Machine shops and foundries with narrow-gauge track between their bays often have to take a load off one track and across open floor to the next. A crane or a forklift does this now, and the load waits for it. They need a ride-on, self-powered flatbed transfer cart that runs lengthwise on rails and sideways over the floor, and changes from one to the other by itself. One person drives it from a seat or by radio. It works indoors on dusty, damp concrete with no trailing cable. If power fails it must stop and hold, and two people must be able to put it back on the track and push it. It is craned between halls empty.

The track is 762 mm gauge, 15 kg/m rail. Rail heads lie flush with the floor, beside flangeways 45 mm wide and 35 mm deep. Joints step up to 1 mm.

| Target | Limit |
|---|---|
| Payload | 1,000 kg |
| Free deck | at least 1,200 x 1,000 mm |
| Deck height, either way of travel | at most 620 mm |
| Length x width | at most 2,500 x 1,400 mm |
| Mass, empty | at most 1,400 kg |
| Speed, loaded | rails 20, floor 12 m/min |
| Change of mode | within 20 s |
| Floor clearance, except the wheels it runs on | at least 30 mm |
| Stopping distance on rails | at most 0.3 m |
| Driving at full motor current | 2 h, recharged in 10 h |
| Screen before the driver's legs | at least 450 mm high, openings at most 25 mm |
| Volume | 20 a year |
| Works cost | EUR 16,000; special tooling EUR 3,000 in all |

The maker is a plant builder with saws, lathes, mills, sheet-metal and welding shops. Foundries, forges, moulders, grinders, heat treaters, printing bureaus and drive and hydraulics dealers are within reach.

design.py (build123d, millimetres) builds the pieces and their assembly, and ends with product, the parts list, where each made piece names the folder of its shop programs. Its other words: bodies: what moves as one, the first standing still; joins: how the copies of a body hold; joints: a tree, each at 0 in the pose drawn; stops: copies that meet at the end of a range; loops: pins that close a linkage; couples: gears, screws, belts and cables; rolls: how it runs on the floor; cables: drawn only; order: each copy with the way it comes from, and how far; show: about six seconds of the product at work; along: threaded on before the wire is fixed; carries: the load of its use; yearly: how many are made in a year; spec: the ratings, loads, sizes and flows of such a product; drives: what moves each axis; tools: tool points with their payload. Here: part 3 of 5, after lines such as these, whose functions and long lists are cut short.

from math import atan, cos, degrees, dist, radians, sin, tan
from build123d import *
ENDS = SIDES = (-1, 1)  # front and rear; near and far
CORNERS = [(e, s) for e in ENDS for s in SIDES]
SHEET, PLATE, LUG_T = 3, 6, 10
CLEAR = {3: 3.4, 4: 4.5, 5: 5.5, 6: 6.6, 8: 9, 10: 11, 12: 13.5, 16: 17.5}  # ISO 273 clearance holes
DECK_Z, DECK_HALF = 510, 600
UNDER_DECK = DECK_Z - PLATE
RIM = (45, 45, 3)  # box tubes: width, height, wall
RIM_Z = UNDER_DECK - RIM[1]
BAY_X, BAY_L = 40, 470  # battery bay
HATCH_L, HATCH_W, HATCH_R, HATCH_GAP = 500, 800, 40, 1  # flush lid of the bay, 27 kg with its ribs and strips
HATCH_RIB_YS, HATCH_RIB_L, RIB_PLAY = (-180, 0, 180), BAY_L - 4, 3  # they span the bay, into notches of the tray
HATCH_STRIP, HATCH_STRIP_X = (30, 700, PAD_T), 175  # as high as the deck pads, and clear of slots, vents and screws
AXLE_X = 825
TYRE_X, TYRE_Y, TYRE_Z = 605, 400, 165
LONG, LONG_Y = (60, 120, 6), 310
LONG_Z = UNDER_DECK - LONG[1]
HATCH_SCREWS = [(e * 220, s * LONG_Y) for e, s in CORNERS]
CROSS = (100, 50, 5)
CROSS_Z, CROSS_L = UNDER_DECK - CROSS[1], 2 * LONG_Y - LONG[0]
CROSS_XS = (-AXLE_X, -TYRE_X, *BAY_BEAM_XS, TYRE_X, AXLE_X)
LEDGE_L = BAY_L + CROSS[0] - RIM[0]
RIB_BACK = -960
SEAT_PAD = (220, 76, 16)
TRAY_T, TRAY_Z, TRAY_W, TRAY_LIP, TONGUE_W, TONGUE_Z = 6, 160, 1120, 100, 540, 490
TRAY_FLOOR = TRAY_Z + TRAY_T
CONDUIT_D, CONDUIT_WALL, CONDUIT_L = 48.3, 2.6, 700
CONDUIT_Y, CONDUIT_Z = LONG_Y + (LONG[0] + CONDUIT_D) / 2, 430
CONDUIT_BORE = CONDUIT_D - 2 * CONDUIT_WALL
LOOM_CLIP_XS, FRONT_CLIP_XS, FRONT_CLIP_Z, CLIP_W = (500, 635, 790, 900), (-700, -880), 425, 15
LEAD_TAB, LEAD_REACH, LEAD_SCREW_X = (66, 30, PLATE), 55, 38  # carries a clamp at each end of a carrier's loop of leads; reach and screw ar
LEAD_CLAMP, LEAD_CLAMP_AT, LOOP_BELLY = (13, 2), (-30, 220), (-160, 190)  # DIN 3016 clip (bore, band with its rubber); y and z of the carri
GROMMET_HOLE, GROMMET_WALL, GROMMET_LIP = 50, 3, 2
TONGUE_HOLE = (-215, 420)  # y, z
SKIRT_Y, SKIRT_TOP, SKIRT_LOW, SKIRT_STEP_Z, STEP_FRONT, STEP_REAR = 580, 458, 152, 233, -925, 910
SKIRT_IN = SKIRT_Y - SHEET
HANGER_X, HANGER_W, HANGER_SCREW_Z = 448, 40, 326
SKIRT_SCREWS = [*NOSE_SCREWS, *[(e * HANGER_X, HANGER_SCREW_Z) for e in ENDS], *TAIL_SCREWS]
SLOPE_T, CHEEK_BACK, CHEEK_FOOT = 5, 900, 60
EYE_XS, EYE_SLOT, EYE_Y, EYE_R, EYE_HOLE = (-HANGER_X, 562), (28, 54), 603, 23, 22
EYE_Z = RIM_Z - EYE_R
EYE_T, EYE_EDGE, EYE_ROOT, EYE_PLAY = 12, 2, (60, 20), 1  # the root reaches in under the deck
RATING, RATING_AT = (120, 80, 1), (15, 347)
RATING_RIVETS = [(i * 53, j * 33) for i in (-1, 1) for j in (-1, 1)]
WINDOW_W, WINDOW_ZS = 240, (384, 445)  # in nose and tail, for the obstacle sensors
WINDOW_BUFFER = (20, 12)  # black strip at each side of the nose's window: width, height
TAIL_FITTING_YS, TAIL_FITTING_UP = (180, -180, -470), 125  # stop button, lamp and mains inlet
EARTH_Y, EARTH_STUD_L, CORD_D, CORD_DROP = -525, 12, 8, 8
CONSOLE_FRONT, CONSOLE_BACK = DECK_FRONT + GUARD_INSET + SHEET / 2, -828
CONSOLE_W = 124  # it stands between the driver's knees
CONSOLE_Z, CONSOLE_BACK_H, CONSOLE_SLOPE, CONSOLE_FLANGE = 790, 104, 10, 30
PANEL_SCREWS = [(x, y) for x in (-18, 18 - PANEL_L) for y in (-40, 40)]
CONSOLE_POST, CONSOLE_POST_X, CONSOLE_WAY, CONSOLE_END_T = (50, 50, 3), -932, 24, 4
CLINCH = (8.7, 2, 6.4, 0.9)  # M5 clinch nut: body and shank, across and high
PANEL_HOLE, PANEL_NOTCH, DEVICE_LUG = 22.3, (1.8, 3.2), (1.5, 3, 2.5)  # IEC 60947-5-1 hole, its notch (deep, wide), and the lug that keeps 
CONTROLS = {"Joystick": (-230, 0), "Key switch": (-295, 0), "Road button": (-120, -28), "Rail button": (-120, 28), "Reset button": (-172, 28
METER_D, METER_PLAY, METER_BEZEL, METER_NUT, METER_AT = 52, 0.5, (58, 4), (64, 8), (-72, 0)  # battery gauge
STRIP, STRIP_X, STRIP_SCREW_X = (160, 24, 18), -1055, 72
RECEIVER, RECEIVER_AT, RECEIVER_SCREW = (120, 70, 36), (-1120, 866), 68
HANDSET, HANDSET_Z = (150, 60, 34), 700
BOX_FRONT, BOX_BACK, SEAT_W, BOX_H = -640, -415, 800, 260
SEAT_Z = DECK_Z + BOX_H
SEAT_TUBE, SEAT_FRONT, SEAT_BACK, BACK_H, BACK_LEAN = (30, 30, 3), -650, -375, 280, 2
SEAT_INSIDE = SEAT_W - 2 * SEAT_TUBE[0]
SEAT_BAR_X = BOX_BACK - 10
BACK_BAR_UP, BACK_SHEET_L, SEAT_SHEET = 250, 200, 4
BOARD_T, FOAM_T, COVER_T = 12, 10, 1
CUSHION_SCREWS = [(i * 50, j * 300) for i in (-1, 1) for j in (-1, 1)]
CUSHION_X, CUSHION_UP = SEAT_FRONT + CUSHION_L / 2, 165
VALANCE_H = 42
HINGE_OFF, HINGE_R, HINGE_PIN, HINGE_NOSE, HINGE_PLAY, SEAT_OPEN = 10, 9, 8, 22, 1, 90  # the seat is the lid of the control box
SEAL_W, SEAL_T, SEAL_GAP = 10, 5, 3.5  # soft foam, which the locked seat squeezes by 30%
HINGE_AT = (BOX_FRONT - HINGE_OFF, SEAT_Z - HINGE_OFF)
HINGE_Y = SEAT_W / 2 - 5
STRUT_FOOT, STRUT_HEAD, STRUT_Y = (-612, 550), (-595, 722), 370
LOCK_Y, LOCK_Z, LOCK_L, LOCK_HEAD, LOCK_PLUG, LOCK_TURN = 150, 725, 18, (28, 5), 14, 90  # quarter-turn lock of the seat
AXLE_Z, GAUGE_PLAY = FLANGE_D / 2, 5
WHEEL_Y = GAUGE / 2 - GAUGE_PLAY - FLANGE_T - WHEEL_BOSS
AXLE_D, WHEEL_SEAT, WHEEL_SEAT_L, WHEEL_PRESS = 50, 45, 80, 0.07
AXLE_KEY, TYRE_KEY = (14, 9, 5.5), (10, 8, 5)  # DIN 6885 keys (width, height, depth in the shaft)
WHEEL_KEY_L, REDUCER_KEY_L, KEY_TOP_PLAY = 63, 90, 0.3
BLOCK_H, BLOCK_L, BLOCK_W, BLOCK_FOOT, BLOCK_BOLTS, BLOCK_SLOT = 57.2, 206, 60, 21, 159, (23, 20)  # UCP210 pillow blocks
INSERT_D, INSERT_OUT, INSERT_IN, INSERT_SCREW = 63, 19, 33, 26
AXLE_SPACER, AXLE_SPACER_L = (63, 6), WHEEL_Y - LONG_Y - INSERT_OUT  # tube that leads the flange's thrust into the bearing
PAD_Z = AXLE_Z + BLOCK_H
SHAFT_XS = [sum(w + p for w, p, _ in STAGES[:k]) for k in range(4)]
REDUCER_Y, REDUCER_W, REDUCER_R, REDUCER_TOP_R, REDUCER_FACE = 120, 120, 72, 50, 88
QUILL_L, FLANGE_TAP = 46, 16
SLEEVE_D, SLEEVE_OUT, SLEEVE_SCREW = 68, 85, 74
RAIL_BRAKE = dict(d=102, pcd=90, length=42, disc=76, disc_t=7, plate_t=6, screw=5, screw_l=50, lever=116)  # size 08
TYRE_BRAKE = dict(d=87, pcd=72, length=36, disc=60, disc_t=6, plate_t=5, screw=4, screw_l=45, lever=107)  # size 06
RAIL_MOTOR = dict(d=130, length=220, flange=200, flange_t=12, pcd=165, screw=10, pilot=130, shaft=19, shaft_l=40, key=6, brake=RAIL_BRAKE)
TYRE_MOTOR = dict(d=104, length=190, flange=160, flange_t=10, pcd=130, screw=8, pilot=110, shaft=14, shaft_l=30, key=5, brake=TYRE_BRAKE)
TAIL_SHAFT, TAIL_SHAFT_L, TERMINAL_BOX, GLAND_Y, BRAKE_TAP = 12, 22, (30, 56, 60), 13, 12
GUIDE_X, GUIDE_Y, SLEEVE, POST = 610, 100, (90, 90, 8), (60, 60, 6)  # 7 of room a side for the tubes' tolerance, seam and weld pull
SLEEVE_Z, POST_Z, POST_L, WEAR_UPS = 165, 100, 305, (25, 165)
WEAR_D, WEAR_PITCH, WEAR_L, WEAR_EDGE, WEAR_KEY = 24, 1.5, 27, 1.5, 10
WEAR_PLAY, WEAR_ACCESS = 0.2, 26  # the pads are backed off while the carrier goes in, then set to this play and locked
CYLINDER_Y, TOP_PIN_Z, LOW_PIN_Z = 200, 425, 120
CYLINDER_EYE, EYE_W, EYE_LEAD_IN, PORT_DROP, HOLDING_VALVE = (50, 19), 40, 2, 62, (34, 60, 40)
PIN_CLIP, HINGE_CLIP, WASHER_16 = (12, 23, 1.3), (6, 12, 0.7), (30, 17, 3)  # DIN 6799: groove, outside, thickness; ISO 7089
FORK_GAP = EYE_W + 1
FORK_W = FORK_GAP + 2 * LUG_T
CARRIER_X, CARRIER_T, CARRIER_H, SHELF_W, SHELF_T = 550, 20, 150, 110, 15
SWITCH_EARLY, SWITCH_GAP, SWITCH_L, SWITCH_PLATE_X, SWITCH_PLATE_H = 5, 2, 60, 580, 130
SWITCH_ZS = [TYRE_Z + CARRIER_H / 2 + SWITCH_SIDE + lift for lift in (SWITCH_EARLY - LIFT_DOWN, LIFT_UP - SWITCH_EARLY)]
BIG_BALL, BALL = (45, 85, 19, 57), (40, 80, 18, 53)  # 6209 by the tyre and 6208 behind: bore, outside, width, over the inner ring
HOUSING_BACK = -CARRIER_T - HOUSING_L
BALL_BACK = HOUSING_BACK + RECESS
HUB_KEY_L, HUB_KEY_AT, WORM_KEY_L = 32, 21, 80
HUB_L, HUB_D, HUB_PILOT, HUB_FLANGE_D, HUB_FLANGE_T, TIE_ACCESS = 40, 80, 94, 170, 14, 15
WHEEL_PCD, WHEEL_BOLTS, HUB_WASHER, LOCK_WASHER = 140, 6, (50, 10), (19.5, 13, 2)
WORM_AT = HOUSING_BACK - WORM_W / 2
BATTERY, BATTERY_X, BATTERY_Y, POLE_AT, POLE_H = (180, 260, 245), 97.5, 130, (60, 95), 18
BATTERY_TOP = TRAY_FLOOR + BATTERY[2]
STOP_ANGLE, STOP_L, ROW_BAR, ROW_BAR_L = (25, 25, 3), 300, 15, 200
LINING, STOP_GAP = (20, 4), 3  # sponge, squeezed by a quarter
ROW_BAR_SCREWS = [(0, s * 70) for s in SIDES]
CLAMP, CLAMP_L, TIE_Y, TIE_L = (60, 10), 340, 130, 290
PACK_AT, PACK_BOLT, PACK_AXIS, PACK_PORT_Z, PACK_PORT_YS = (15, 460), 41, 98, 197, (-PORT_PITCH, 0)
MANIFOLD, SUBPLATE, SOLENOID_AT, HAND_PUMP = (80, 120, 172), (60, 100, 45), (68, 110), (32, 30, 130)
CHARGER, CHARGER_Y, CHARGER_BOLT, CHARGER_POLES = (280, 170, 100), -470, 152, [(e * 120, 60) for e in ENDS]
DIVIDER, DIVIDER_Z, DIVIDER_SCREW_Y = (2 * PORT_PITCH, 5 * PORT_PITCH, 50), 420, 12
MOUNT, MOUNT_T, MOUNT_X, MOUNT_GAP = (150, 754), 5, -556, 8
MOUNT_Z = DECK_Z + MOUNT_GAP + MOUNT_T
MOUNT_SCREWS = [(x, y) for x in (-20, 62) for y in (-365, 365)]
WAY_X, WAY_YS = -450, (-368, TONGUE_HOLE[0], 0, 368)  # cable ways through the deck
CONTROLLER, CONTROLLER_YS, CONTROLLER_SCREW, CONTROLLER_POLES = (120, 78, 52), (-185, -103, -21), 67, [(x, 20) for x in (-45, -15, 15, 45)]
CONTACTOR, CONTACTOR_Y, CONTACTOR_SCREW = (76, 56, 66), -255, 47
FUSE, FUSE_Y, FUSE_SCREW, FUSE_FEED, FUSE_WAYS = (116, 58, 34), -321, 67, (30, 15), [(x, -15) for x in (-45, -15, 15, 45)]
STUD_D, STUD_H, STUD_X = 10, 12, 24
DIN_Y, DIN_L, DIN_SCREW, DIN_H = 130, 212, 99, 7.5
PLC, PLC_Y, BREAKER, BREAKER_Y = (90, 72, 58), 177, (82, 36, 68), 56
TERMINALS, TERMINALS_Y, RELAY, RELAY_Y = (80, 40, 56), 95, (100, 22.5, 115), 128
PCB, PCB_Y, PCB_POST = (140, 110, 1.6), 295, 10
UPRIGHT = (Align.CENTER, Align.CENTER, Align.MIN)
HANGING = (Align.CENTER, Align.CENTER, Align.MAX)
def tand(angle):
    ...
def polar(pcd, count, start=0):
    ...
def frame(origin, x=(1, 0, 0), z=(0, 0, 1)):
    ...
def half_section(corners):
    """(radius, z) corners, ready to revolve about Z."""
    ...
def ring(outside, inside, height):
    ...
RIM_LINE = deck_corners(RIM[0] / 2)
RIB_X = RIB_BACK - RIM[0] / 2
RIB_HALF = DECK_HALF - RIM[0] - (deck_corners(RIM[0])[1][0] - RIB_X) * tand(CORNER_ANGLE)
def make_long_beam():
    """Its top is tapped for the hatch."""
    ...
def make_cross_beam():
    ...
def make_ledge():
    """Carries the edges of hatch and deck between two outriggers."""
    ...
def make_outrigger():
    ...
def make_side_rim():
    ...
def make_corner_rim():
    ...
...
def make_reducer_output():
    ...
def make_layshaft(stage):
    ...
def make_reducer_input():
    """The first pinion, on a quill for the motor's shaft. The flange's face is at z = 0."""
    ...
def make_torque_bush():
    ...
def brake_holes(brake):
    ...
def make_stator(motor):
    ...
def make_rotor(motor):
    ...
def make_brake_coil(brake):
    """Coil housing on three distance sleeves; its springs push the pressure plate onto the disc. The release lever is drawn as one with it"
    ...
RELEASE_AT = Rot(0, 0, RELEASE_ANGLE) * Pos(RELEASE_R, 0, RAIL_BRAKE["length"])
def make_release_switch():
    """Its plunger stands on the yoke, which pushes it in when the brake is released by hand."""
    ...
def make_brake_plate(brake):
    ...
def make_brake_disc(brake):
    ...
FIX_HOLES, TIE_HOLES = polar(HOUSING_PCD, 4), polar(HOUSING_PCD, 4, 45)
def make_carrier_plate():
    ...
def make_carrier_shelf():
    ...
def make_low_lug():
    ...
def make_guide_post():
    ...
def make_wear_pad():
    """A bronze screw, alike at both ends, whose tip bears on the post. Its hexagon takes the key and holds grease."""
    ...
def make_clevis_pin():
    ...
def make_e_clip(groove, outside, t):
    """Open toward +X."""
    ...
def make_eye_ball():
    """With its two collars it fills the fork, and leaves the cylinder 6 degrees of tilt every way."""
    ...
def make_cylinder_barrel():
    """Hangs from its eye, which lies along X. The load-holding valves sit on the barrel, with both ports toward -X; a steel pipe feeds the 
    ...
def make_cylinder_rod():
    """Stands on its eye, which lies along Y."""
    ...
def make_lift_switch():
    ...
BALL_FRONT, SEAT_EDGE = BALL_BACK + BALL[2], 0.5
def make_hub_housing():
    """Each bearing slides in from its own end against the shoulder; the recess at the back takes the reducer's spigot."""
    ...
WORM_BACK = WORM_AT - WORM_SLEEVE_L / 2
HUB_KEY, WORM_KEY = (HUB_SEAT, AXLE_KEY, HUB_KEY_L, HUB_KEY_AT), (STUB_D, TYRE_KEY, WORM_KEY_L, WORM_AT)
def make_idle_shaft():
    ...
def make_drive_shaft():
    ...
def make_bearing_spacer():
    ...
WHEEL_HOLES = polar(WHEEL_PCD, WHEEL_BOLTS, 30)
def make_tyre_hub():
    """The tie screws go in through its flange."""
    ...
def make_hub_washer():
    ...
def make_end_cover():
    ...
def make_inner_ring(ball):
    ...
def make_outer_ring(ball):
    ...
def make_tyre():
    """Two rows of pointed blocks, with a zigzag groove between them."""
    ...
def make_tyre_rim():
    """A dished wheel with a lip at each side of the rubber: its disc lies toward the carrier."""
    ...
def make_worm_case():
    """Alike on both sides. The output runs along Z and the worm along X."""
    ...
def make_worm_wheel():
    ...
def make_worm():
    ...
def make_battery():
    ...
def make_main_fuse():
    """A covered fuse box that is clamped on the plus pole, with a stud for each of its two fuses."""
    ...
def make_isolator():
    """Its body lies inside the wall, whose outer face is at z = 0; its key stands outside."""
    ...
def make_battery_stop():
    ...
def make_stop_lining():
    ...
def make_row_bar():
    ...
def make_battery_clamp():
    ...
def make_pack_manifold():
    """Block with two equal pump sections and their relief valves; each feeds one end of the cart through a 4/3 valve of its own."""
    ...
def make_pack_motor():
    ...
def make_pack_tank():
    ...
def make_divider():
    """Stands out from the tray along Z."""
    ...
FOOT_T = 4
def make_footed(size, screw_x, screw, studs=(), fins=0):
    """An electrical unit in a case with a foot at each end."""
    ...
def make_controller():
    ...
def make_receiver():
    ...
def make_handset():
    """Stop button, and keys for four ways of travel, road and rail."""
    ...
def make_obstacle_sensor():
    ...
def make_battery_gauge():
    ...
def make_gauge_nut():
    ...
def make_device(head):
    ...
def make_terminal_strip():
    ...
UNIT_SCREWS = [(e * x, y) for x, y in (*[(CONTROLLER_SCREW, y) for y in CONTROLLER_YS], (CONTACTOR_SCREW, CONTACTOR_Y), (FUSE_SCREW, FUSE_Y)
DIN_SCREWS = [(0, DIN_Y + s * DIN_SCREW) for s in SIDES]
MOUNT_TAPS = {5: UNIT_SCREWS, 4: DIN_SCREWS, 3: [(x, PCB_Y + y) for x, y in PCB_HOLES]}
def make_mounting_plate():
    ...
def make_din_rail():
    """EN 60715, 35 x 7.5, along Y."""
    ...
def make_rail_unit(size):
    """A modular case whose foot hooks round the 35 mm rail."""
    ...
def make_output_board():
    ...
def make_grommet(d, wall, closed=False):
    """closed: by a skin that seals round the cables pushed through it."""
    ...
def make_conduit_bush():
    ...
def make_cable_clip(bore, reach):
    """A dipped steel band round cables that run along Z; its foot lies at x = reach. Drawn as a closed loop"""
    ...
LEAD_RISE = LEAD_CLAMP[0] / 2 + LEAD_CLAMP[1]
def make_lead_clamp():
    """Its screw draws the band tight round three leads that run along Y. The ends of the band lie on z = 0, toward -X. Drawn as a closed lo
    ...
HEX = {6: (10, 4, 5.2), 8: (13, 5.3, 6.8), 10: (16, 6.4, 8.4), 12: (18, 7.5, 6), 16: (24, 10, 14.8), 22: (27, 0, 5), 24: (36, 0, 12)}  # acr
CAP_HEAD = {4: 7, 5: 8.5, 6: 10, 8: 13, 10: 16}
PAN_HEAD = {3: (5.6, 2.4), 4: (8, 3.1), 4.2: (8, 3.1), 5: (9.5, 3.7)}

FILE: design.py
BUTTON_HEAD = {5: (9.5, 2.75), 6: (10.5, 3.3), 8: (14, 4.4)}


def shank(d, length):
    return [(0, -length), (d / 2 - 0.4, -length), (d / 2, 0.4 - length)]


def hexagon(flats, z=0):
    with BuildSketch(Plane.XY.offset(z)) as sketch:
        RegularPolygon(flats / 2, 6, major_radius=False)
    return sketch.sketch


def make_hex_bolt(d, length):
    with BuildPart() as part:
        revolve(half_section([*shank(d, length), (d / 2, 0), (0, 0)]))
        extrude(hexagon(HEX[d][0]), amount=HEX[d][1])
    return part.part


def socket_screw(d, length, head, socket):
    with BuildPart() as part:
        revolve(half_section([*shank(d, length), *head]))
        extrude(hexagon(socket, head[-1][1]), amount=-0.35 * d, mode=Mode.SUBTRACT)
    return part.part


def make_cap_screw(d, length):
    return socket_screw(d, length, [(d / 2, 0), (CAP_HEAD[d] / 2, 0), (CAP_HEAD[d] / 2, d), (0, d)], 0.8 * d)


def make_button_screw(d, length):
    across, high = BUTTON_HEAD[d]
    return socket_screw(d, length, [(d / 2, 0), (across / 2, 0), (across / 2, 0.15 * high), (0.42 * across, 0.7 * high, d / 2), (0.22 * across, high), (0, high)], 0.6 * d)


def make_sunk_screw(d, length):
    return socket_screw(d, length, [(d / 2, -0.62 * d), (1.12 * d, 0), (0, 0)], 0.6 * d)


def make_set_screw(d, length):
    return socket_screw(d, length, [(d / 2, 0), (0, 0)], d / 2)


def make_pan_screw(d, length):
    across, high = PAN_HEAD[d]
    with BuildPart() as part:
        revolve(half_section([*shank(d, length), (d / 2, 0), (across / 2, 0), (across / 2, high, high / 2), (0, high)]))
    return part.part


def make_nut(d):
    with BuildPart() as part:
        extrude(hexagon(HEX[d][0]), amount=HEX[d][2])
        Hole(d / 2)
    return part.part


def make_lock_nut(d):
    with BuildPart() as part:
        extrude(hexagon(HEX[d][0]), amount=HEX[d][2])
        Cylinder(0.46 * HEX[d][0], HEX[d][2] + 0.3 * d, align=UPRIGHT)
        Cylinder(d / 2, 4 * d, mode=Mode.SUBTRACT)
    return part.part


def make_clinch_nut():
    across, high, shank_d, shank_l = CLINCH
    with BuildPart() as part:
        revolve(half_section([(2.5, -shank_l), (shank_d / 2, -shank_l), (shank_d / 2, 0), (across / 2, 0), (across / 2, high), (2.5, high)]))
    return part.part


def make_earth_stud():
    with BuildPart() as part:
        revolve(half_section([*shank(6, EARTH_STUD_L), (3, -2), (6, -2), (6, 0), (0, 0)]))
    return part.part


def make_tie_rod():
    with BuildPart() as part:
        Cylinder(5, TIE_L, align=HANGING)
    return part.part


def make_rivet():
    grip = SHEET + RATING[2]
    with BuildPart() as part:
        revolve(half_section([(0, -grip - 1.8), (2.6, -grip - 1.8, 1.7), (2.6, -grip), (1.5, -grip), (1.5, 0), (2.6, 0), (2.6, 1.8, 1.7), (0, 1.8)]))
    return part.part


# ---- Places ----
UP, DOWN = (0, 0, 1), (0, 0, -1)
FLIP = Rot(180, 0, 0)
RIM_MID, SEAT_MID = RIM_Z + RIM[1] / 2, SEAT_Z + SEAT_TUBE[1] / 2


def along(p, q, z, up=UP):
    """X runs from p toward q at height z."""
    return frame((*p, z), (q[0] - p[0], q[1] - p[1], 0), up)


def sided(p, s):
    """A point of the near side, taken to side s."""
    return (p[0], -s * p[1])


def upright(x, y, z):
    """A tube stood on end, its height along the cart."""
    return frame((x, y, z), UP, (1, 0, 0))


def side_plate(x, y, z, t):
    """A plate in the cart's X and Z, with its middle at y."""
    return frame((x, y + t / 2, z), z=(0, -1, 0))


def cross_plate(x, y, z, t):
    """A plate in the cart's Y and Z, with its middle at x."""
    return frame((x - t / 2, y, z), (0, 1, 0), (1, 0, 0))


def outward(x, y, z, s):
    """Z points out of side s and X up."""
    return frame((x, s * y, z), UP, (0, s, 0))


def on_key(d, key, _, at):
    return frame((d / 2 - key[2], 0, at), UP, (1, 0, 0))


def on_set_screw(at):
    return frame((-AXLE_D / 2 - 8, 0, at), UP, (-1, 0, 0))


AXLES = [outward(e * AXLE_X, 0, AXLE_Z, 1) for e in ENDS]
WHEELS = [outward(e * AXLE_X, WHEEL_Y, AXLE_Z, s) for e, s in CORNERS]
BLOCKS = [outward(e * AXLE_X, LONG_Y, AXLE_Z, s) * FLIP for e, s in CORNERS]
BLOCK_FEET = [frame((e * AXLE_X + i * BLOCK_BOLTS / 2, s * LONG_Y, PAD_Z - BLOCK_FOOT), z=DOWN) for e, s in CORNERS for i in ENDS]
REDUCER = outward(AXLE_X, REDUCER_Y, AXLE_Z, 1)
HUBS = [frame((e * CARRIER_X, s * TYRE_Y, TYRE_Z), UP, (e, 0, 0)) for e, s in CORNERS]
IDLE_HUBS, DRIVEN_HUBS = HUBS[::2], HUBS[1::2]
SHAFT_ENDS = [h * Pos(0, 0, z) * FLIP for h, z in zip(HUBS, 2 * (BALL_BACK, WORM_BACK))]
WORM_CASES = [frame((e * (CARRIER_X + WORM_AT), TYRE_Y, TYRE_Z), (0, 1, 0), (1, 0, 0)) for e in ENDS]
TYRE_MOTORS = [case * WORM_INPUT * Rot(0, 0, 90 + 90 * e) for case, e in zip(WORM_CASES, ENDS)]
RAIL_MOTOR_AT = REDUCER * RAIL_INPUT * Rot(0, 0, 90)
TYRE_BRAKES, RAIL_BRAKE_AT = [m * Pos(0, 0, TYRE_MOTOR["length"]) for m in TYRE_MOTORS], RAIL_MOTOR_AT * Pos(0, 0, RAIL_MOTOR["length"])
SLEEVES = [frame((e * GUIDE_X, s * GUIDE_Y, SLEEVE_Z), UP, (s, 0, 0)) for e, s in CORNERS]
WEAR_PLACES = [sleeve * seat for sleeve in SLEEVES for seat in WEAR_SEATS]
LUG_OFF = (FORK_GAP + LUG_T) / 2
# Pins point from their heads; the low ones first, then the top ones, then the torque pin
PINS = [*[frame((e * TYRE_X, s * (CYLINDER_Y + FORK_W / 2), LOW_PIN_Z), DOWN, (0, -s, 0)) for e, s in CORNERS],
        *[frame((e * (TYRE_X + FORK_W / 2), s * CYLINDER_Y, TOP_PIN_Z), UP, (-e, 0, 0)) for e, s in CORNERS],
        frame((AXLE_X, REDUCER_Y + FORK_W / 2, TOP_PIN_Z), (1, 0, 0), (0, -1, 0))]
# The seat's two hinges, then the foot and the head of its gas spring
HINGE_PINS = [frame((HINGE_AT[0], s * HINGE_Y, HINGE_AT[1]), UP, (0, -s, 0)) for s in SIDES] + [outward(x, STRUT_Y - PLATE / 2 - HINGE_PLAY, z, 1) for x, z in (STRUT_FOOT, STRUT_HEAD)]
STRUT_WAY = (STRUT_HEAD[0] - STRUT_FOOT[0], 0, STRUT_HEAD[1] - STRUT_FOOT[1])
STRUT_ENDS = [frame((x, STRUT_Y, z), (STRUT_WAY[2], 0, -STRUT_WAY[0]), STRUT_WAY) for x, z in (STRUT_FOOT, STRUT_HEAD)]
STRUT_LUG_Y = STRUT_Y + PLATE + HINGE_PLAY
SWITCHES = [frame((e * (CARRIER_X + SWITCH_GAP), 0, z), UP, (e, 0, 0)) for e in ENDS for z in SWITCH_ZS]
DIVIDERS = [frame((BAY_X + e * BAY_L / 2, 0, DIVIDER_Z), (0, 1, 0), (e, 0, 0)) for e in ENDS]
BATTERIES = [Pos(BAY_X + e * BATTERY_X, s * BATTERY_Y, TRAY_FLOOR) * Rot(0, 0, 90 - 90 * e) for e, s in CORNERS]
PACK = Pos(*PACK_AT, TRAY_FLOOR)

CONSOLE = Pos(CONSOLE_BACK, 0, CONSOLE_Z)
PANEL = CONSOLE * CONSOLE_TOP * Pos(0, 0, SHEET)
DEVICES = [*[PANEL * Pos(*p) for p in CONTROLS.values()], *TAIL_FITTINGS]
DEVICE_SHEETS = [SHEET] * len(CONTROLS) + [SLOPE_T] * len(TAIL_FITTINGS)
BATTERY_STOPS = [Pos(BAY_X, 0, TRAY_FLOOR) * Rot(0, 0, turn) * Pos(0, reach + STOP_GAP) for turn, reach in zip(range(0, 360, 90), 2 * (BATTERY_Y + BATTERY[1] / 2, BATTERY_X + BATTERY[0] / 2))]
PLUS_POLE = BATTERIES[0] * Pos(*POLE_AT, BATTERY[2]) * Rot(0, 0, 180)
CORD_Y, CORD_Z = TAIL_FITTING_YS[2], RIM_Z - CORD_DROP
LOOM_CLIPS = [frame((x, -CONDUIT_Y, CONDUIT_Z), (0, 1, 0), (1, 0, 0)) for x in LOOM_CLIP_XS] + [frame((x, CONDUIT_Y - 2 * LONG_Y, FRONT_CLIP_Z), (0, -1, 0), (1, 0, 0)) for x in FRONT_CLIP_XS]
# The middles of the clamps on a carrier's leads: under the near long beam, front and rear, then on the two carriers. X points away from the tab's weld, and the leads run along Y
LEAD_CLAMPS = [*[frame((e * (CARRIER_X - CARRIER_T - LEAD_REACH), -LONG_Y, LONG_Z - LEAD_REACH), DOWN, (-e, 0, 0)) for e in ENDS],
               *[frame((e * (CARRIER_X - CARRIER_T - LEAD_REACH), *LEAD_CLAMP_AT), (-e, 0, 0), DOWN) for e in ENDS]]
METER = PANEL * Pos(*METER_AT)
RECEIVER_PLACE, HANDSET_PLACE = (outward(RECEIVER_AT[0], CONSOLE_W / 2, z, 1) for z in (RECEIVER_AT[1], HANDSET_Z))
BACK = frame((SEAT_BACK - SEAT_TUBE[0] / 2, 0, SEAT_MID), (tand(BACK_LEAN), 0, 1), (-1, 0, tand(BACK_LEAN)))
CUSHIONS = [Pos(CUSHION_X, 0, SEAT_Z + SEAT_TUBE[1]), BACK * Pos(CUSHION_UP, 0, SEAT_TUBE[1] / 2)]
SEAT_Y = (SEAT_W - SEAT_TUBE[0]) / 2
GEAR = Pos(MOUNT_X, 0, MOUNT_Z)
RATING_PLACE = frame((RATING_AT[0], -SKIRT_Y, RATING_AT[1]), z=(0, -1, 0))


def many(part, places):
    return [place * part for place in places]


if __name__ == "__main__":
    assembly = Compound(children=[
        Pos(0, 0, UNDER_DECK) * make_deck(),  # Deck-1
        *many(make_side_rim(), [along(sided(RIM_LINE[1], s), sided(RIM_LINE[2], s), RIM_MID, (0, 0, -s)) for s in SIDES]),  # Side rim
        *many(make_corner_rim(), [along(sided(RIM_LINE[0], s), sided(RIM_LINE[1], s), RIM_MID, (0, 0, -s)) for s in SIDES]),  # Corner rim
        along(sided(RIM_LINE[0], 1), RIM_LINE[0], RIM_MID) * make_front_rim(),  # Front rim-1
        along(RIM_LINE[2], sided(RIM_LINE[2], 1), RIM_MID) * make_rear_rim(),  # Rear rim-1
        frame((RIB_X, -RIB_HALF, RIM_MID), (0, 1, 0)) * make_front_rib(),  # Front rib-1
        *many(make_long_beam(), [Pos(RIB_BACK, s * LONG_Y, LONG_Z + LONG[1] / 2) for s in SIDES]),  # Long beam
        *many(make_cross_beam(), [frame((x, -CROSS_L / 2, CROSS_Z + CROSS[1] / 2), (0, 1, 0)) for x in CROSS_XS]),  # Cross beam
        *many(make_outrigger(), [frame((x, s * (LONG_Y + LONG[0] / 2), RIM_MID), (0, s, 0)) for s in SIDES for x in CROSS_XS]),  # Outrigger
        *many(make_ledge(), [Pos(BAY_X - LEDGE_L / 2, s * HATCH_W / 2, RIM_MID) for s in SIDES]),  # Ledge
        *many(make_pedestal(), [upright(e * AXLE_X, s * LONG_Y, PAD_Z + SEAT_PAD[2]) for e, s in CORNERS]),  # Pedestal
        *many(make_bearing_pad(), [Pos(e * AXLE_X, s * LONG_Y, PAD_Z) for e, s in CORNERS]),  # Bearing pad
        *many(make_guide_sleeve(), SLEEVES),  # Guide sleeve
        *many(make_wear_pad(), [p * Pos(0, 0, WEAR_PLAY - (SLEEVE[0] - POST[0]) / 2) for p in WEAR_PLACES]),  # Wear pad
        *many(make_nut(WEAR_D), WEAR_PLACES),  # Pad nut
        *many(make_top_lug(), [cross_plate(e * TYRE_X + i * LUG_OFF, s * CYLINDER_Y, TOP_PIN_Z, LUG_T) for e, s in CORNERS for i in ENDS] + [side_plate(AXLE_X, REDUCER_Y + i * LUG_OFF, TOP_PIN_Z, LUG_T) for i in SIDES]),  # Top lug
        *many(make_switch_plate(), [cross_plate(e * SWITCH_PLATE_X, 0, sum(SWITCH_ZS) / 2, PLATE) for e in ENDS]),  # Switch plate
        Pos(BAY_X, 0, TRAY_Z) * make_tray(),  # Tray-1
        *many(make_battery_stop(), BATTERY_STOPS),  # Battery stop
        *many(make_stop_lining(), BATTERY_STOPS),  # Stop lining
        Pos(BAY_X, 0, TRAY_FLOOR + ROW_BAR / 2) * make_row_bar(),  # Row bar-1
        *many(make_button_screw(6, 16), [Pos(BAY_X + x, y, TRAY_Z) * FLIP for x, y in ROW_BAR_SCREWS]),  # Bar screw
        frame((-CONDUIT_L / 2, -CONDUIT_Y, CONDUIT_Z), UP, (1, 0, 0)) * make_conduit(),  # Conduit-1
        *many(make_conduit_bush(), [frame((e * CONDUIT_L / 2, -CONDUIT_Y, CONDUIT_Z), UP, (e, 0, 0)) for e in ENDS]),  # Conduit bush
        *many(make_cable_clip(CONDUIT_BORE, CONDUIT_D / 2), LOOM_CLIPS),  # Loom clip
        *many(make_cable_clip(CONDUIT_BORE, BOX_BACK - SHEET - WAY_X), [Pos(WAY_X, y, DECK_Z + CLIP_W) for y in WAY_YS]),  # Way clip
        *many(make_cable_clip(CORD_D, CORD_DROP), [frame((x, CORD_Y, CORD_Z), UP, (1, 0, 0)) for x in CROSS_XS[3:]]),  # Cord clip
        *many(make_lead_tab(), [c * Pos(-LEAD_REACH, 0, -LEAD_RISE - LEAD_TAB[2]) for c in LEAD_CLAMPS]),  # Lead tab
        *many(make_lead_clamp(), [c * Pos(0, 0, -LEAD_RISE) for c in LEAD_CLAMPS]),  # Lead clamp
        *many(make_button_screw(6, 10), [c * Pos(LEAD_SCREW_X - LEAD_REACH, 0, LEAD_CLAMP[1] - LEAD_RISE) for c in LEAD_CLAMPS]),  # Clamp screw
        *many(make_hanger(), [side_plate(e * HANGER_X, s * (SKIRT_IN - LUG_T / 2), RIM_Z, LUG_T) for e, s in CORNERS]),  # Hanger
        *many(make_lashing_eye(), [frame((x, s * EYE_Y, EYE_Z), (0, s, 0), (s, 0, 0)) * Pos(0, 0, -EYE_T / 2) for x in EYE_XS for s in SIDES]),  # Lashing eye
        *many(make_nose_cheek(), [side_plate(0, s * (SKIRT_IN - LUG_T / 2), 0, LUG_T) for s in SIDES]),  # Nose cheek
        *many(make_tail_cheek(), [side_plate(0, s * (SKIRT_IN - LUG_T / 2), 0, LUG_T) for s in SIDES]),  # Tail cheek
        NOSE_FACE * Pos(0, 0, -SLOPE_T) * make_nose(),  # Nose-1
        *many(make_window_buffer(), [NOSE_FACE * Pos(NOSE_WINDOW[0], s * (WINDOW_W + WINDOW_BUFFER[0]) / 2) for s in SIDES]),  # Window buffer
        TAIL_FACE * Pos(0, 0, -SLOPE_T) * make_tail(),  # Tail-1
        *many(make_sensor_plate(), [p * Pos(0, 0, -SLOPE_T) for p in SENSOR_PLACES]),  # Sensor plate
        EARTH * make_earth_stud(),  # Earth stud-1
        EARTH * Pos(0, 0, -2) * FLIP * make_lock_nut(6),  # Earth nut-1
        Pos(0, 0, DECK_Z) * make_guard_rail(),  # Guard rail-1
        *many(make_guard_post(), [Pos(*sided(GUARD_FRONT, s), DECK_Z) for s in SIDES]),  # Guard post
        *many(make_guard_wing(), [along(sided(GUARD_FRONT, s), sided(GUARD_END, s), DECK_Z) * Rot(90, 0, 0) * Pos(0, 0, -SHEET / 2) for s in SIDES]),  # Guard wing
        cross_plate(GUARD_FRONT[0], 0, DECK_Z, SHEET) * make_guard_front(),  # Guard front-1
        upright(CONSOLE_POST_X, 0, DECK_Z) * make_console_post(),  # Console post-1
        CONSOLE * make_console_body(),  # Console body-1
        side_plate(CONSOLE_BACK, (CONSOLE_END_T - CONSOLE_W) / 2, CONSOLE_Z, CONSOLE_END_T) * make_near_console_end(),  # Near console end-1
        side_plate(CONSOLE_BACK, (CONSOLE_W - CONSOLE_END_T) / 2, CONSOLE_Z, CONSOLE_END_T) * make_far_console_end(),  # Far console end-1
        CONSOLE * CONSOLE_TOP * make_console_panel(),  # Console panel-1
        *many(make_clinch_nut(), [CONSOLE * CONSOLE_TOP * Pos(x, y, -SHEET) * FLIP for x, y in PANEL_SCREWS]),  # Panel nut
        *many(make_button_screw(5, 10), [PANEL * Pos(*p) for p in PANEL_SCREWS]),  # Panel screw
        Pos(BOX_BACK, 0, DECK_Z) * make_seat_box(),  # Seat box-1
        cross_plate(BOX_FRONT + PLATE / 2, 0, DECK_Z + BOX_H / 2, PLATE) * make_box_front(),  # Box front-1
        Pos(BOX_BACK, 0, SEAT_Z - SEAL_GAP - SHEET) * make_seal_flange(),  # Seal flange-1
        Pos(BOX_BACK, 0, SEAT_Z - SEAL_GAP) * make_lid_seal(),  # Lid seal-1
        *many(make_box_lug(), [side_plate(HINGE_AT[0], s * (HINGE_Y - PLATE / 2), HINGE_AT[1], PLATE) for s in SIDES]),  # Box lug
        *many(make_seat_lug(), [side_plate(HINGE_AT[0], s * (HINGE_Y - 1.5 * PLATE - HINGE_PLAY), HINGE_AT[1], PLATE) for s in SIDES]),  # Seat lug
        side_plate(STRUT_FOOT[0], STRUT_LUG_Y, STRUT_FOOT[1], PLATE) * Rot(0, 0, 180) * make_foot_lug(),  # Foot lug-1
        side_plate(STRUT_HEAD[0], STRUT_LUG_Y, STRUT_HEAD[1], PLATE) * Rot(0, 0, 90) * make_head_lug(),  # Head lug-1
        STRUT_ENDS[0] * make_gas_spring_rod(),  # Gas spring rod-1
        STRUT_ENDS[1] * make_gas_spring_tube(),  # Gas spring tube-1
        side_plate(KEEPER_AT[0], LOCK_Y, KEEPER_AT[1], PLATE) * make_keeper(),  # Keeper-1
        LOCK * make_lock_case(),  # Lock case-1
        LOCK * make_lock_plug(),  # Lock plug-1
        LOCK * make_lock_hook(),  # Lock hook-1
        *many(make_hinge_pin(), HINGE_PINS),  # Hinge pin
        *many(make_e_clip(*HINGE_CLIP), [pin * Pos(0, 0, HINGE_GRIP) for pin in HINGE_PINS]),  # Hinge clip
        Pos(SEAT_FRONT + SEAT_TUBE[0] / 2, -SEAT_Y, SEAT_MID) * make_near_seat_rail(),  # Near seat rail-1
        Pos(SEAT_FRONT + SEAT_TUBE[0] / 2, SEAT_Y, SEAT_MID) * make_far_seat_rail(),  # Far seat rail-1
        frame((SEAT_FRONT + SEAT_TUBE[0] / 2, SEAT_Y, SEAT_MID), (0, -1, 0)) * make_seat_front(),  # Seat front-1
        *many(make_seat_bar(), [place * frame((0, -SEAT_INSIDE / 2, 0), (0, 1, 0)) for place in (Pos(SEAT_BAR_X, 0, SEAT_MID), BACK * Pos(BACK_BAR_UP, 0))]),  # Seat bar
        *many(make_back_post(), [BACK * Pos(0, s * SEAT_Y) for s in SIDES]),  # Back post
        *many(make_tube_plug(), [BACK * frame((BACK_H, s * SEAT_Y, 0), UP, (1, 0, 0)) for s in SIDES]),  # Tube plug
        Pos(PAN_X, 0, SEAT_Z + SEAT_TUBE[1] - SEAT_SHEET) * make_seat_pan(),  # Seat pan-1
        BACK * Pos(BACK_SHEET_UP, 0, SEAT_TUBE[1] / 2 - SEAT_SHEET) * make_back_sheet(),  # Back sheet-1
        *many(make_cushion_board(), CUSHIONS),  # Cushion board
        *many(make_cushion_foam(), [c * Pos(0, 0, BOARD_T) for c in CUSHIONS]),  # Cushion foam
        *many(make_cushion_cover(), CUSHIONS),  # Cushion cover
        cross_plate(SEAT_FRONT - COVER_T / 2, 0, SEAT_Z + COVER_T + VALANCE_H / 2, COVER_T) * make_valance(),  # Valance-1
        *many(make_pan_screw(4.2, 13), [c * Pos(x, y, -SEAT_SHEET) * FLIP for c in CUSHIONS for x, y in CUSHION_SCREWS]),  # Cushion screw
        side_plate(0, SHEET / 2 - SKIRT_Y, 0, SHEET) * make_near_skirt(),  # Near skirt-1
        side_plate(0, SKIRT_Y - SHEET / 2, 0, SHEET) * make_far_skirt(),  # Far skirt-1
        *many(make_button_screw(8, 12), [outward(x, SKIRT_Y, z, s) for s in SIDES for x, z in SKIRT_SCREWS]),  # Skirt screw
        RATING_PLACE * make_rating_plate(),  # Rating plate-1
        *many(make_rivet(), [RATING_PLACE * Pos(x, y, RATING[2]) for x, y in RATING_RIVETS]),  # Rivet
        Pos(BAY_X, 0, UNDER_DECK) * make_hatch(),  # Hatch-1
        *many(make_hatch_strip(), [Pos(BAY_X + e * HATCH_STRIP_X, 0, DECK_Z) for e in ENDS]),  # Hatch strip
        *many(make_hatch_rib(), [Pos(BAY_X - HATCH_RIB_L / 2, y, RIM_MID) for y in HATCH_RIB_YS]),  # Hatch rib
        *many(make_deck_pad(), [Pos(x, y, DECK_Z) for x, y in PAD_PLACES]),  # Deck pad
        *many(make_sunk_screw(6, 12), [Pos(BAY_X + x, y, DECK_Z) for x, y in HATCH_SCREWS]),  # Deck screw
        AXLES[0] * make_idle_axle(),  # Idle axle-1
        AXLES[1] * make_drive_axle(),  # Drive axle-1
        *many(make_rail_wheel(), WHEELS),  # Rail wheel
        *many(make_key(AXLE_KEY, WHEEL_KEY_L), [a * on_key(*key) for a in AXLES for key in WHEEL_KEYS]),  # Wheel key
        *many(make_wheel_cap(), [w * Pos(0, 0, DISH_Z) for w in WHEELS]),  # Wheel cap
        *many(make_hex_bolt(8, 20), [w * Pos(x, y, DISH_Z + PLATE) for w in WHEELS for x, y in CAP_HOLES]),  # Cap bolt
        *many(make_axle_spacer(), [w * Pos(0, 0, -AXLE_SPACER_L) for w in WHEELS]),  # Axle spacer
        *many(make_pillow_block(), BLOCKS),  # Pillow block
        *many(make_block_insert(), BLOCKS),  # Block insert
        *many(make_set_screw(8, 8), [b * on_set_screw(INSERT_SCREW) for b in BLOCKS] + [REDUCER * on_set_screw(SLEEVE_SCREW)]),  # Set screw
        *many(ring(*WASHER_16), BLOCK_FEET),  # Block washer
        *many(make_hex_bolt(16, 40), [foot * Pos(0, 0, WASHER_16[2]) for foot in BLOCK_FEET]),  # Block bolt
        AXLES[1] * on_key(*DRIVE_AXLE_KEYS[2]) * make_key(AXLE_KEY, REDUCER_KEY_L),  # Reducer key-1
        REDUCER * make_reducer_case(),  # Reducer case-1
        REDUCER * make_reducer_output(),  # Reducer output-1
        REDUCER * Pos(SHAFT_XS[1], 0) * make_layshaft(0),  # Slow layshaft-1
        REDUCER * Pos(SHAFT_XS[2], 0) * make_layshaft(1),  # Fast layshaft-1
        RAIL_MOTOR_AT * make_reducer_input(),  # Reducer input-1
        REDUCER * Pos(EAR_X, 0, -EYE_W / 2) * make_torque_bush(),  # Torque bush-1
        RAIL_MOTOR_AT * make_stator(RAIL_MOTOR),  # Rail motor stator-1
        RAIL_MOTOR_AT * make_rotor(RAIL_MOTOR),  # Rail motor rotor-1
        *many(make_cap_screw(10, 25), [RAIL_MOTOR_AT * Pos(x, y, RAIL_MOTOR["flange_t"]) for x, y in polar(RAIL_MOTOR["pcd"], 4, 45)]),  # Rail motor screw
        RAIL_BRAKE_AT * make_brake_coil(RAIL_BRAKE),  # Rail brake coil-1
        RAIL_BRAKE_AT * Pos(0, 0, RAIL_BRAKE["disc_t"]) * make_brake_plate(RAIL_BRAKE),  # Rail brake plate-1
        RAIL_BRAKE_AT * make_brake_disc(RAIL_BRAKE),  # Rail brake disc-1
        RAIL_BRAKE_AT * RELEASE_AT * make_release_switch(),  # Release switch-1
        *many(make_cap_screw(RAIL_BRAKE["screw"], RAIL_BRAKE["screw_l"]), [RAIL_BRAKE_AT * Pos(x, y, RAIL_BRAKE["length"]) for x, y in brake_holes(RAIL_BRAKE)]),  # Rail brake screw
        *many(make_carrier_plate(), [cross_plate(e * (CARRIER_X - CARRIER_T / 2), 0, TYRE_Z, CARRIER_T) for e in ENDS]),  # Carrier plate
        *many(make_carrier_shelf(), [frame((e * CARRIER_X, 0, POST_Z - SHELF_T), (e, 0, 0)) for e in ENDS]),  # Carrier shelf
        *many(make_low_lug(), [frame((e * TYRE_X, s * CYLINDER_Y + i * LUG_OFF + e * LUG_T / 2, LOW_PIN_Z), (e, 0, 0), (0, -e, 0)) for e, s in CORNERS for i in SIDES]),  # Low lug
        *many(make_guide_post(), [upright(e * GUIDE_X, s * GUIDE_Y, POST_Z) for e, s in CORNERS]),  # Guide post
        *many(make_cylinder_barrel(), [frame((e * TYRE_X, s * CYLINDER_Y, TOP_PIN_Z), (e, 0, 0)) for e, s in CORNERS]),  # Cylinder barrel
        *many(make_cylinder_rod(), [Pos(e * TYRE_X, s * CYLINDER_Y, LOW_PIN_Z) for e, s in CORNERS]),  # Cylinder rod
        *many(make_eye_ball(), [pin * Pos(0, 0, FORK_W / 2) for pin in PINS[:8]]),  # Eye ball
        *many(make_clevis_pin(), PINS),  # Clevis pin
        *many(ring(*WASHER_16), [pin * Pos(0, 0, PIN_GRIP - WASHER_16[2]) for pin in PINS]),  # Pin washer
        *many(make_e_clip(*PIN_CLIP), [pin * Pos(0, 0, PIN_GRIP) for pin in PINS]),  # Pin clip
        *many(make_lift_switch(), SWITCHES),  # Lift switch
        *many(make_nut(12), [s * Pos(0, 0, SWITCH_PLATE_X - CARRIER_X - SWITCH_GAP + z) for z in (PLATE / 2, -PLATE / 2 - HEX[12][2]) for s in SWITCHES]),  # Switch nut
        *many(make_hub_housing(), HUBS),  # Hub housing
        *many(make_cap_screw(10, 35), [h * Pos(*p) for h in HUBS for p in FIX_HOLES]),  # Housing screw
        *many(make_cap_screw(8, 120), [h * Pos(*p) for h in HUBS for p in TIE_HOLES]),  # Tie screw
        *many(make_outer_ring(BIG_BALL), [h * Pos(0, 0, -BIG_BALL[2]) for h in HUBS]),  # Big outer ring
        *many(make_inner_ring(BIG_BALL), [h * Pos(0, 0, -BIG_BALL[2]) for h in HUBS]),  # Big inner ring
        *many(make_outer_ring(BALL), [h * Pos(0, 0, BALL_BACK) for h in HUBS]),  # Outer ring
        *many(make_inner_ring(BALL), [h * Pos(0, 0, BALL_BACK) for h in HUBS]),  # Inner ring
        *many(make_bearing_spacer(), [h * Pos(0, 0, BALL_FRONT) for h in HUBS]),  # Bearing spacer
        *many(make_idle_shaft(), IDLE_HUBS),  # Idle shaft
        *many(make_drive_shaft(), DRIVEN_HUBS),  # Drive shaft
        *many(make_end_cover(), [h * Pos(0, 0, HOUSING_BACK) for h in IDLE_HUBS]),  # End cover
        *many(make_key(AXLE_KEY, HUB_KEY_L), [h * on_key(*HUB_KEY) for h in HUBS]),  # Hub key
        *many(make_key(TYRE_KEY, WORM_KEY_L), [h * on_key(*WORM_KEY) for h in DRIVEN_HUBS]),  # Worm key
        *many(make_tyre_hub(), HUBS),  # Tyre hub
        *many(make_hub_washer(), SHAFT_ENDS),  # Hub washer
        *many(ring(*LOCK_WASHER), [end * Pos(0, 0, HUB_WASHER[1]) for end in SHAFT_ENDS]),  # Lock washer
        *many(make_hex_bolt(12, 35), [end * Pos(0, 0, HUB_WASHER[1] + LOCK_WASHER[2]) for end in SHAFT_ENDS]),  # Hub bolt
        *many(make_tyre(), [h * Pos(0, 0, TYRE_X - CARRIER_X) for h in HUBS]),  # Tyre
        *many(make_tyre_rim(), [h * Pos(0, 0, TYRE_X - CARRIER_X) for h in HUBS]),  # Tyre rim
        *many(make_hex_bolt(12, 20), [h * Pos(x, y, HUB_L) for h in HUBS for x, y in WHEEL_HOLES]),  # Wheel bolt
        *many(make_worm_case(), WORM_CASES),  # Worm case
        *many(make_worm_wheel(), [h * Pos(0, 0, WORM_AT) for h in DRIVEN_HUBS]),  # Worm wheel
        *many(make_worm(), TYRE_MOTORS),  # Worm

        *many(make_stator(TYRE_MOTOR), TYRE_MOTORS),  # Tyre motor stator
        *many(make_rotor(TYRE_MOTOR), TYRE_MOTORS),  # Tyre motor rotor
        *many(make_cap_screw(8, 25), [m * Pos(x, y, TYRE_MOTOR["flange_t"]) for m in TYRE_MOTORS for x, y in polar(TYRE_MOTOR["pcd"], 4, 45)]),  # Tyre motor screw
        *many(make_brake_coil(TYRE_BRAKE), TYRE_BRAKES),  # Tyre brake coil
        *many(make_brake_plate(TYRE_BRAKE), [b * Pos(0, 0, TYRE_BRAKE["disc_t"]) for b in TYRE_BRAKES]),  # Tyre brake plate
        *many(make_brake_disc(TYRE_BRAKE), TYRE_BRAKES),  # Tyre brake disc
        *many(make_cap_screw(TYRE_BRAKE["screw"], TYRE_BRAKE["screw_l"]), [b * Pos(x, y, TYRE_BRAKE["length"]) for b in TYRE_BRAKES for x, y in brake_holes(TYRE_BRAKE)]),  # Tyre brake screw
        PACK * make_pack_manifold(),  # Pack manifold-1
        PACK * frame((-MANIFOLD[0] / 2, 0, PACK_AXIS), (0, -1, 0), (-1, 0, 0)) * make_pack_motor(),  # Pack motor-1
        PACK * frame((MANIFOLD[0] / 2, 0, PACK_AXIS - 10), (0, 1, 0), (1, 0, 0)) * make_pack_tank(),  # Pack tank-1
        *many(make_hex_bolt(10, 20), [Pos(BAY_X + x, y, TRAY_Z) * FLIP for x, y in PACK_BOLTS]),  # Pack bolt
        *many(make_divider(), DIVIDERS),  # Flow divider
        *many(make_cap_screw(6, 75), [d * Pos(s * DIVIDER_SCREW_Y, 0, DIVIDER[0]) for d in DIVIDERS for s in SIDES]),  # Divider screw
        *many(make_battery(), BATTERIES),  # Battery
        frame((BAY_X, -CLAMP_L / 2, BATTERY_TOP + CLAMP[1] / 2), (0, 1, 0)) * make_battery_clamp(),  # Battery clamp-1
        *many(make_tie_rod(), [Pos(BAY_X, s * TIE_Y, TRAY_Z - 14 + TIE_L) for s in SIDES]),  # Tie rod
        *many(make_lock_nut(10), [frame((BAY_X, s * TIE_Y, z), z=way) for z, way in ((TRAY_Z, DOWN), (BATTERY_TOP + CLAMP[1], UP)) for s in SIDES]),  # Tie nut
        Pos(BAY_X, CHARGER_Y, TRAY_FLOOR) * make_footed(CHARGER, CHARGER_BOLT, 6, CHARGER_POLES, fins=11),  # Charger-1
        *many(make_button_screw(6, 10), [Pos(BAY_X + x, y, TRAY_FLOOR + FOOT_T) for x, y in CHARGER_BOLTS]),  # Charger screw
        *many(make_grommet(GROMMET_HOLE, PLATE, closed=True), [Pos(WAY_X, y, UNDER_DECK) for y in WAY_YS]),  # Deck grommet
        Pos(CONSOLE_POST_X, 0, UNDER_DECK) * make_grommet(CONSOLE_WAY, PLATE),  # Post grommet-1
        Pos(CONSOLE_POST_X, 0, CONSOLE_Z) * make_grommet(CONSOLE_WAY, SHEET),  # Console grommet-1
        frame((BAY_X - BAY_L / 2, *TONGUE_HOLE), UP, (1, 0, 0)) * make_grommet(GROMMET_HOLE, TRAY_T),  # Tray grommet-1
        GEAR * Pos(0, 0, -MOUNT_T) * make_mounting_plate(),  # Mounting plate-1
        *many(ring(12, CLEAR[6], MOUNT_GAP), [Pos(x, y, DECK_Z) for x, y in DECK_TAPS[6]]),  # Plate spacer
        *many(make_button_screw(6, 20), [GEAR * Pos(*p) for p in MOUNT_SCREWS]),  # Plate screw
        *many(make_controller(), [GEAR * Pos(0, y) for y in CONTROLLER_YS]),  # Motor controller
        GEAR * Pos(0, CONTACTOR_Y) * make_footed(CONTACTOR, CONTACTOR_SCREW, 5, [(e * STUD_X, 0) for e in ENDS]),  # Main contactor-1
        GEAR * Pos(0, FUSE_Y) * make_footed(FUSE, FUSE_SCREW, 5, [FUSE_FEED, *FUSE_WAYS]),  # Branch fuses-1
        PLUS_POLE * make_main_fuse(),  # Main fuse-1
        ISOLATOR_PLACE * make_isolator(),  # Isolator-1
        *many(make_pan_screw(5, 10), [GEAR * Pos(x, y, FOOT_T) for x, y in UNIT_SCREWS] + [p * Pos(x, y, FOOT_T) for p in SENSOR_PLACES for x, y in SENSOR_TAPS[5]]),  # Unit screw
        GEAR * Pos(0, DIN_Y) * make_din_rail(),  # Din rail-1
        GEAR * Pos(0, PLC_Y) * make_rail_unit(PLC),  # PLC-1
        GEAR * Pos(0, BREAKER_Y) * make_rail_unit(BREAKER),  # Breaker-1
        GEAR * Pos(0, TERMINALS_Y) * make_rail_unit(TERMINALS),  # Terminal block-1
        GEAR * Pos(0, RELAY_Y) * make_rail_unit(RELAY),  # Stop relay-1
        *many(make_pan_screw(4, 6), [GEAR * Pos(x, y, 1) for x, y in DIN_SCREWS]),  # Rail screw
        *many(make_pan_screw(3, 8), [CONSOLE * Pos(x, y, SHEET + FOOT_T) for x, y in STRIP_TAPS]),  # Strip screw
        *many(make_pan_screw(4, 8), [RECEIVER_PLACE * Pos(e * RECEIVER_SCREW, 0, FOOT_T) for e in ENDS]),  # Small screw
        GEAR * Pos(0, PCB_Y, PCB_POST) * make_output_board(),  # Output board-1
        *many(ring(6, 3.2, PCB_POST), [GEAR * Pos(*p) for p in MOUNT_TAPS[3]]),  # Board spacer
        *many(make_pan_screw(3, 16), [GEAR * Pos(x, y, PCB_POST + PCB[2]) for x, y in MOUNT_TAPS[3]]),  # Board screw
        DEVICES[0] * make_device("Joystick"),  # Joystick-1
        DEVICES[1] * make_device("Key switch"),  # Key switch-1
        *many(make_device("Button"), DEVICES[2:4]),  # Mode button
        DEVICES[4] * make_device("Button"),  # Reset button-1
        *many(make_device("Stop button"), DEVICES[5:7]),  # Stop button
        DEVICES[7] * make_device("Lamp"),  # Warning lamp-1
        DEVICES[8] * make_device("Mains inlet"),  # Mains inlet-1
        *many(make_nut(22), [d * Pos(0, 0, -t) * FLIP for d, t in zip([*DEVICES, LOCK], [*DEVICE_SHEETS, SHEET])] + [ISOLATOR_PLACE]),  # Device nut
        METER * make_battery_gauge(),  # Battery gauge-1
        METER * Pos(0, 0, -SHEET) * FLIP * make_gauge_nut(),  # Gauge nut-1
        Pos(STRIP_X, 0, CONSOLE_Z + SHEET) * make_terminal_strip(),  # Terminal strip-1
        RECEIVER_PLACE * make_receiver(),  # Radio receiver-1
        HANDSET_PLACE * make_handset(),  # Radio handset-1
        *many(make_obstacle_sensor(), SENSOR_PLACES),  # Obstacle sensor
    ])


# ---- Product ----
S235, C45 = "mild steel S235", "steel C45"
YELLOW, BLACK, ZINC, GREY = "#ffd200 paint", "black paint", "zinc steel", "#3f5f80 paint"
# Made pieces by material and finish
MADE = {
    (S235, YELLOW): ["Deck", "Side rim", "Corner rim", "Front rim", "Rear rim", "Front rib", "Long beam", "Cross beam", "Ledge", "Outrigger", "Hanger", "Lashing eye", "Nose cheek", "Tail cheek", "Nose", "Tail",
                     "Guard rail", "Guard post", "Guard wing", "Guard front", "Console post", "Console body", "Near console end", "Far console end", "Console panel", "Seat box", "Box front", "Seal flange", "Box lug", "Seat lug", "Foot lug", "Head lug", "Keeper",
                     "Near seat rail", "Far seat rail", "Seat front", "Seat bar", "Back post", "Seat pan", "Back sheet", "Near skirt", "Far skirt", "Hatch", "Hatch rib", "Hatch strip", "Deck pad"],
    (S235, BLACK): ["Pedestal", "Bearing pad", "Guide sleeve", "Top lug", "Switch plate", "Sensor plate", "Tray", "Battery stop", "Row bar", "Conduit", "Wheel cap", "Carrier plate", "Carrier shelf", "Low lug", "Guide post", "Battery clamp", "Lead tab"],
    (S235, ZINC): ["Mounting plate", "Hub washer"],
    (S235, "blackened steel"): ["Bearing spacer", "Axle spacer"],
    (C45, ZINC): ["Hinge pin", "Clevis pin"],
    (C45, "blackened steel"): ["Idle axle", "Drive axle", "Idle shaft", "Drive shaft", "Tyre hub", "Hub housing", "End cover"],
    ("alloy steel 42CrMo4", BLACK): ["Rail wheel"],
    ("phosphor bronze", "phosphor bronze"): ["Wear pad"],
    ("aluminium 5052-H32", BLACK): ["Rating plate"],
    ("plywood", "beech"): ["Cushion board"],
    ("foam", "dark grey plastic"): ["Cushion foam", "Lid seal"],
    ("leather", "#66748a plastic"): ["Cushion cover", "Valance"],
    ("FR4", "green plastic"): ["Output board"],
}
STANDARD = {
    "Panel screw": "ISO7380 M5x10", "Panel nut": "CLINCH M5", "Hinge clip": "DIN6799 6", "Pin clip": "DIN6799 12", "Pin washer": "ISO7089 M16", "Cushion screw": "TAPPING 4.2x13", "Skirt screw": "ISO7380 M8x12", "Rivet": "RIVET 3x4", "Deck screw": "ISO10642 M6x12",
    "Cap bolt": "ISO4017 M8x20", "Set screw": "ISO4026 M8x8", "Block washer": "ISO7089 M16", "Block bolt": "ISO4017 M16x40", "Rail motor screw": "ISO4762 M10x25", "Rail brake screw": "ISO4762 M5x50", "Tyre brake screw": "ISO4762 M4x45",
    "Switch nut": "ISO4035 M12x1", "Pad nut": "ISO4035 M24x1.5", "Housing screw": "ISO4762 M10x35", "Tie screw": "ISO4762 M8x120", "Hub bolt": "ISO4017 M12x35", "Wheel bolt": "ISO4017 M12x20", "Tyre motor screw": "ISO4762 M8x25",
    "Pack bolt": "ISO4017 M10x20", "Divider screw": "ISO4762 M6x75", "Tie rod": f"ROD M10x{TIE_L}", "Tie nut": "ISO7040 M10", "Earth nut": "ISO7040 M6", "Charger screw": "ISO7380 M6x10", "Clamp screw": "ISO7380 M6x10", "Plate screw": "ISO7380 M6x20", "Bar screw": "ISO7380 M6x16",
    "Unit screw": "ISO7045 M5x10", "Small screw": "ISO7045 M4x8", "Rail screw": "ISO7045 M4x6", "Strip screw": "ISO7045 M3x8", "Board screw": "ISO7045 M3x16",
}
BRIGHT = ("Skirt screw", "Cap bolt")
PITCH = {4: 0.7, 5: 0.8, 6: 1, 8: 1.25, 10: 1.5, 12: 1, 22: 1.5, WEAR_D: WEAR_PITCH, METER_D: 2}


def thread(d, start, end, male=False, place=Pos()):
    return {"male": male, "d": d, "pitch": PITCH[d], "from": list((place * Pos(start)).position), "to": list((place * Pos(end)).position)}


def tapped(d, places, z, depth, place=Pos()):
    return [thread(d, (x, y, z), (x, y, z - depth), place=place) for x, y in places]


def bought(name, finish, material, grams, threads=(), **more):
    return {"bought": name, "finish": finish, "material": material, "grams": grams, **({"threads": list(threads)} if threads else {}), **more}


def flange_taps(motor, place):
    return tapped(motor["screw"], polar(motor["pcd"], 4, 45), 0, FLANGE_TAP, place)


def brake_taps(motor):
    return tapped(motor["brake"]["screw"], brake_holes(motor["brake"]), motor["length"], BRAKE_TAP)


def device(name, finish, grams):
    return bought(name, finish, "PA6", grams, [thread(22, (0, 0, -DEVICE_LUG[2]), (0, 0, -14), True)])


MADE_THREADS = {"Wear pad": [thread(WEAR_D, (0, 0, 0), (0, 0, WEAR_L), True)], "Guide sleeve": [thread(WEAR_D, (0, 0, 0), (0, 0, -SLEEVE[2]), place=seat) for seat in WEAR_SEATS]}
HELICAL = "shaft-mounted helical reducer 51:1, 450 N m, hollow shaft 50, input IEC 80 B5"
WORM = "worm reducer NMRV 075, 100:1, hollow shaft 35 x 120, spigot 95, input IEC 71 B5"
BIG_MOTOR, SMALL_MOTOR = "DC motor 24 V 1000 W 1500 rpm, IEC 80 B5", "DC motor 24 V 500 W 1500 rpm, IEC 71 B5"
BIG_BRAKE = "spring-applied brake size 08, 8 N m, 24 V 25 W, with lockable hand release and a positive-break release switch"
SMALL_BRAKE = "spring-applied brake size 06, reduced to 2 N m, 24 V 20 W, with spring-return hand release"
CYLINDER = "double-acting hydraulic cylinder 50/28 x 100, 16 MPa, with GE20 spherical eyes at both ends and twin load-holding valves on its barrel, ports G1/4"
POWER_PACK = "hydraulic power pack 24 V 800 W, twin pump 2 x 2 L/min, reliefs 8 MPa, 5 L tank, two 4/3 valves with manual override, hand pump"
BIG_BEARING, BEARING, BLOCK = "ball bearing 6209-2RS C3 45 x 85 x 19", "ball bearing 6208-2RS C3 40 x 80 x 18", "pillow block bearing UCP210"
# With 1 t on the deck pads a rear tyre carries 850 kg, and 1100 kg when the cart stands on three
TYRE = "elastic solid rubber tyre 300 x 80, vulcanised on a heavy welded steel wheel, 1200 kg at 4 km/h"
GAS_SPRING, CAM_LOCK = "gas spring 8/18, 400 N, stroke 100, 265 extended, damped both ways, with screwed 8 mm eyes", "quarter-turn key lock 22 mm, 20 over its flats, with hook cam and detent"
UNITS = {
    "Tube plug": bought("ribbed tube plug 30 x 30", "black plastic", "HDPE", 5),
    "Wheel key": bought("parallel key DIN 6885 A 14 x 9 x 63", "steel", C45, 59),
    "Reducer key": bought("parallel key DIN 6885 A 14 x 9 x 90", "steel", C45, 86),
    "Hub key": bought("parallel key DIN 6885 A 14 x 9 x 32", "steel", C45, 29),
    "Worm key": bought("parallel key DIN 6885 A 10 x 8 x 80", "steel", C45, 49),
    "Pillow block": bought(BLOCK, "#27476e paint", "cast iron", 2300),
    "Block insert": bought(BLOCK, "steel", "bearing steel 100Cr6", 450, [thread(8, (-INSERT_D / 2, 0, INSERT_SCREW), (-AXLE_D / 2, 0, INSERT_SCREW))]),
    "Reducer case": bought(HELICAL, GREY, "cast iron", 19000, flange_taps(RAIL_MOTOR, RAIL_INPUT)),
    "Reducer output": bought(HELICAL, "steel", "steel", 3400, [thread(8, (-SLEEVE_D / 2, 0, SLEEVE_SCREW), (-AXLE_D / 2, 0, SLEEVE_SCREW))]),
    "Slow layshaft": bought(HELICAL, "steel", "steel", 950),
    "Fast layshaft": bought(HELICAL, "steel", "steel", 880),
    "Reducer input": bought(HELICAL, "steel", "steel", 340),
    "Torque bush": bought("bonded rubber bush 20 x 36 x 40", "black rubber", "rubber NR", 110),
    "Rail motor stator": bought(BIG_MOTOR, GREY, "steel", 11500, brake_taps(RAIL_MOTOR)),
    "Rail motor rotor": bought(BIG_MOTOR, "copper", "steel", 6000),
    "Tyre motor stator": bought(SMALL_MOTOR, GREY, "steel", 6200, brake_taps(TYRE_MOTOR)),
    "Tyre motor rotor": bought(SMALL_MOTOR, "copper", "steel", 3100),
    "Rail brake coil": bought(BIG_BRAKE, ZINC, "steel", 1300),
    "Rail brake plate": bought(BIG_BRAKE, "steel", "steel", 320),
    "Rail brake disc": bought(BIG_BRAKE, "dark grey plastic", "steel", 130),
    "Release switch": bought(BIG_BRAKE, "black plastic", "PA6", 20),
    "Tyre brake coil": bought(SMALL_BRAKE, ZINC, "steel", 800),
    "Tyre brake plate": bought(SMALL_BRAKE, "steel", "steel", 180),
    "Tyre brake disc": bought(SMALL_BRAKE, "dark grey plastic", "steel", 90),
    "Cylinder barrel": bought(CYLINDER, BLACK, "steel", 3600),
    "Cylinder rod": bought(CYLINDER, "chrome", "steel", 1300),
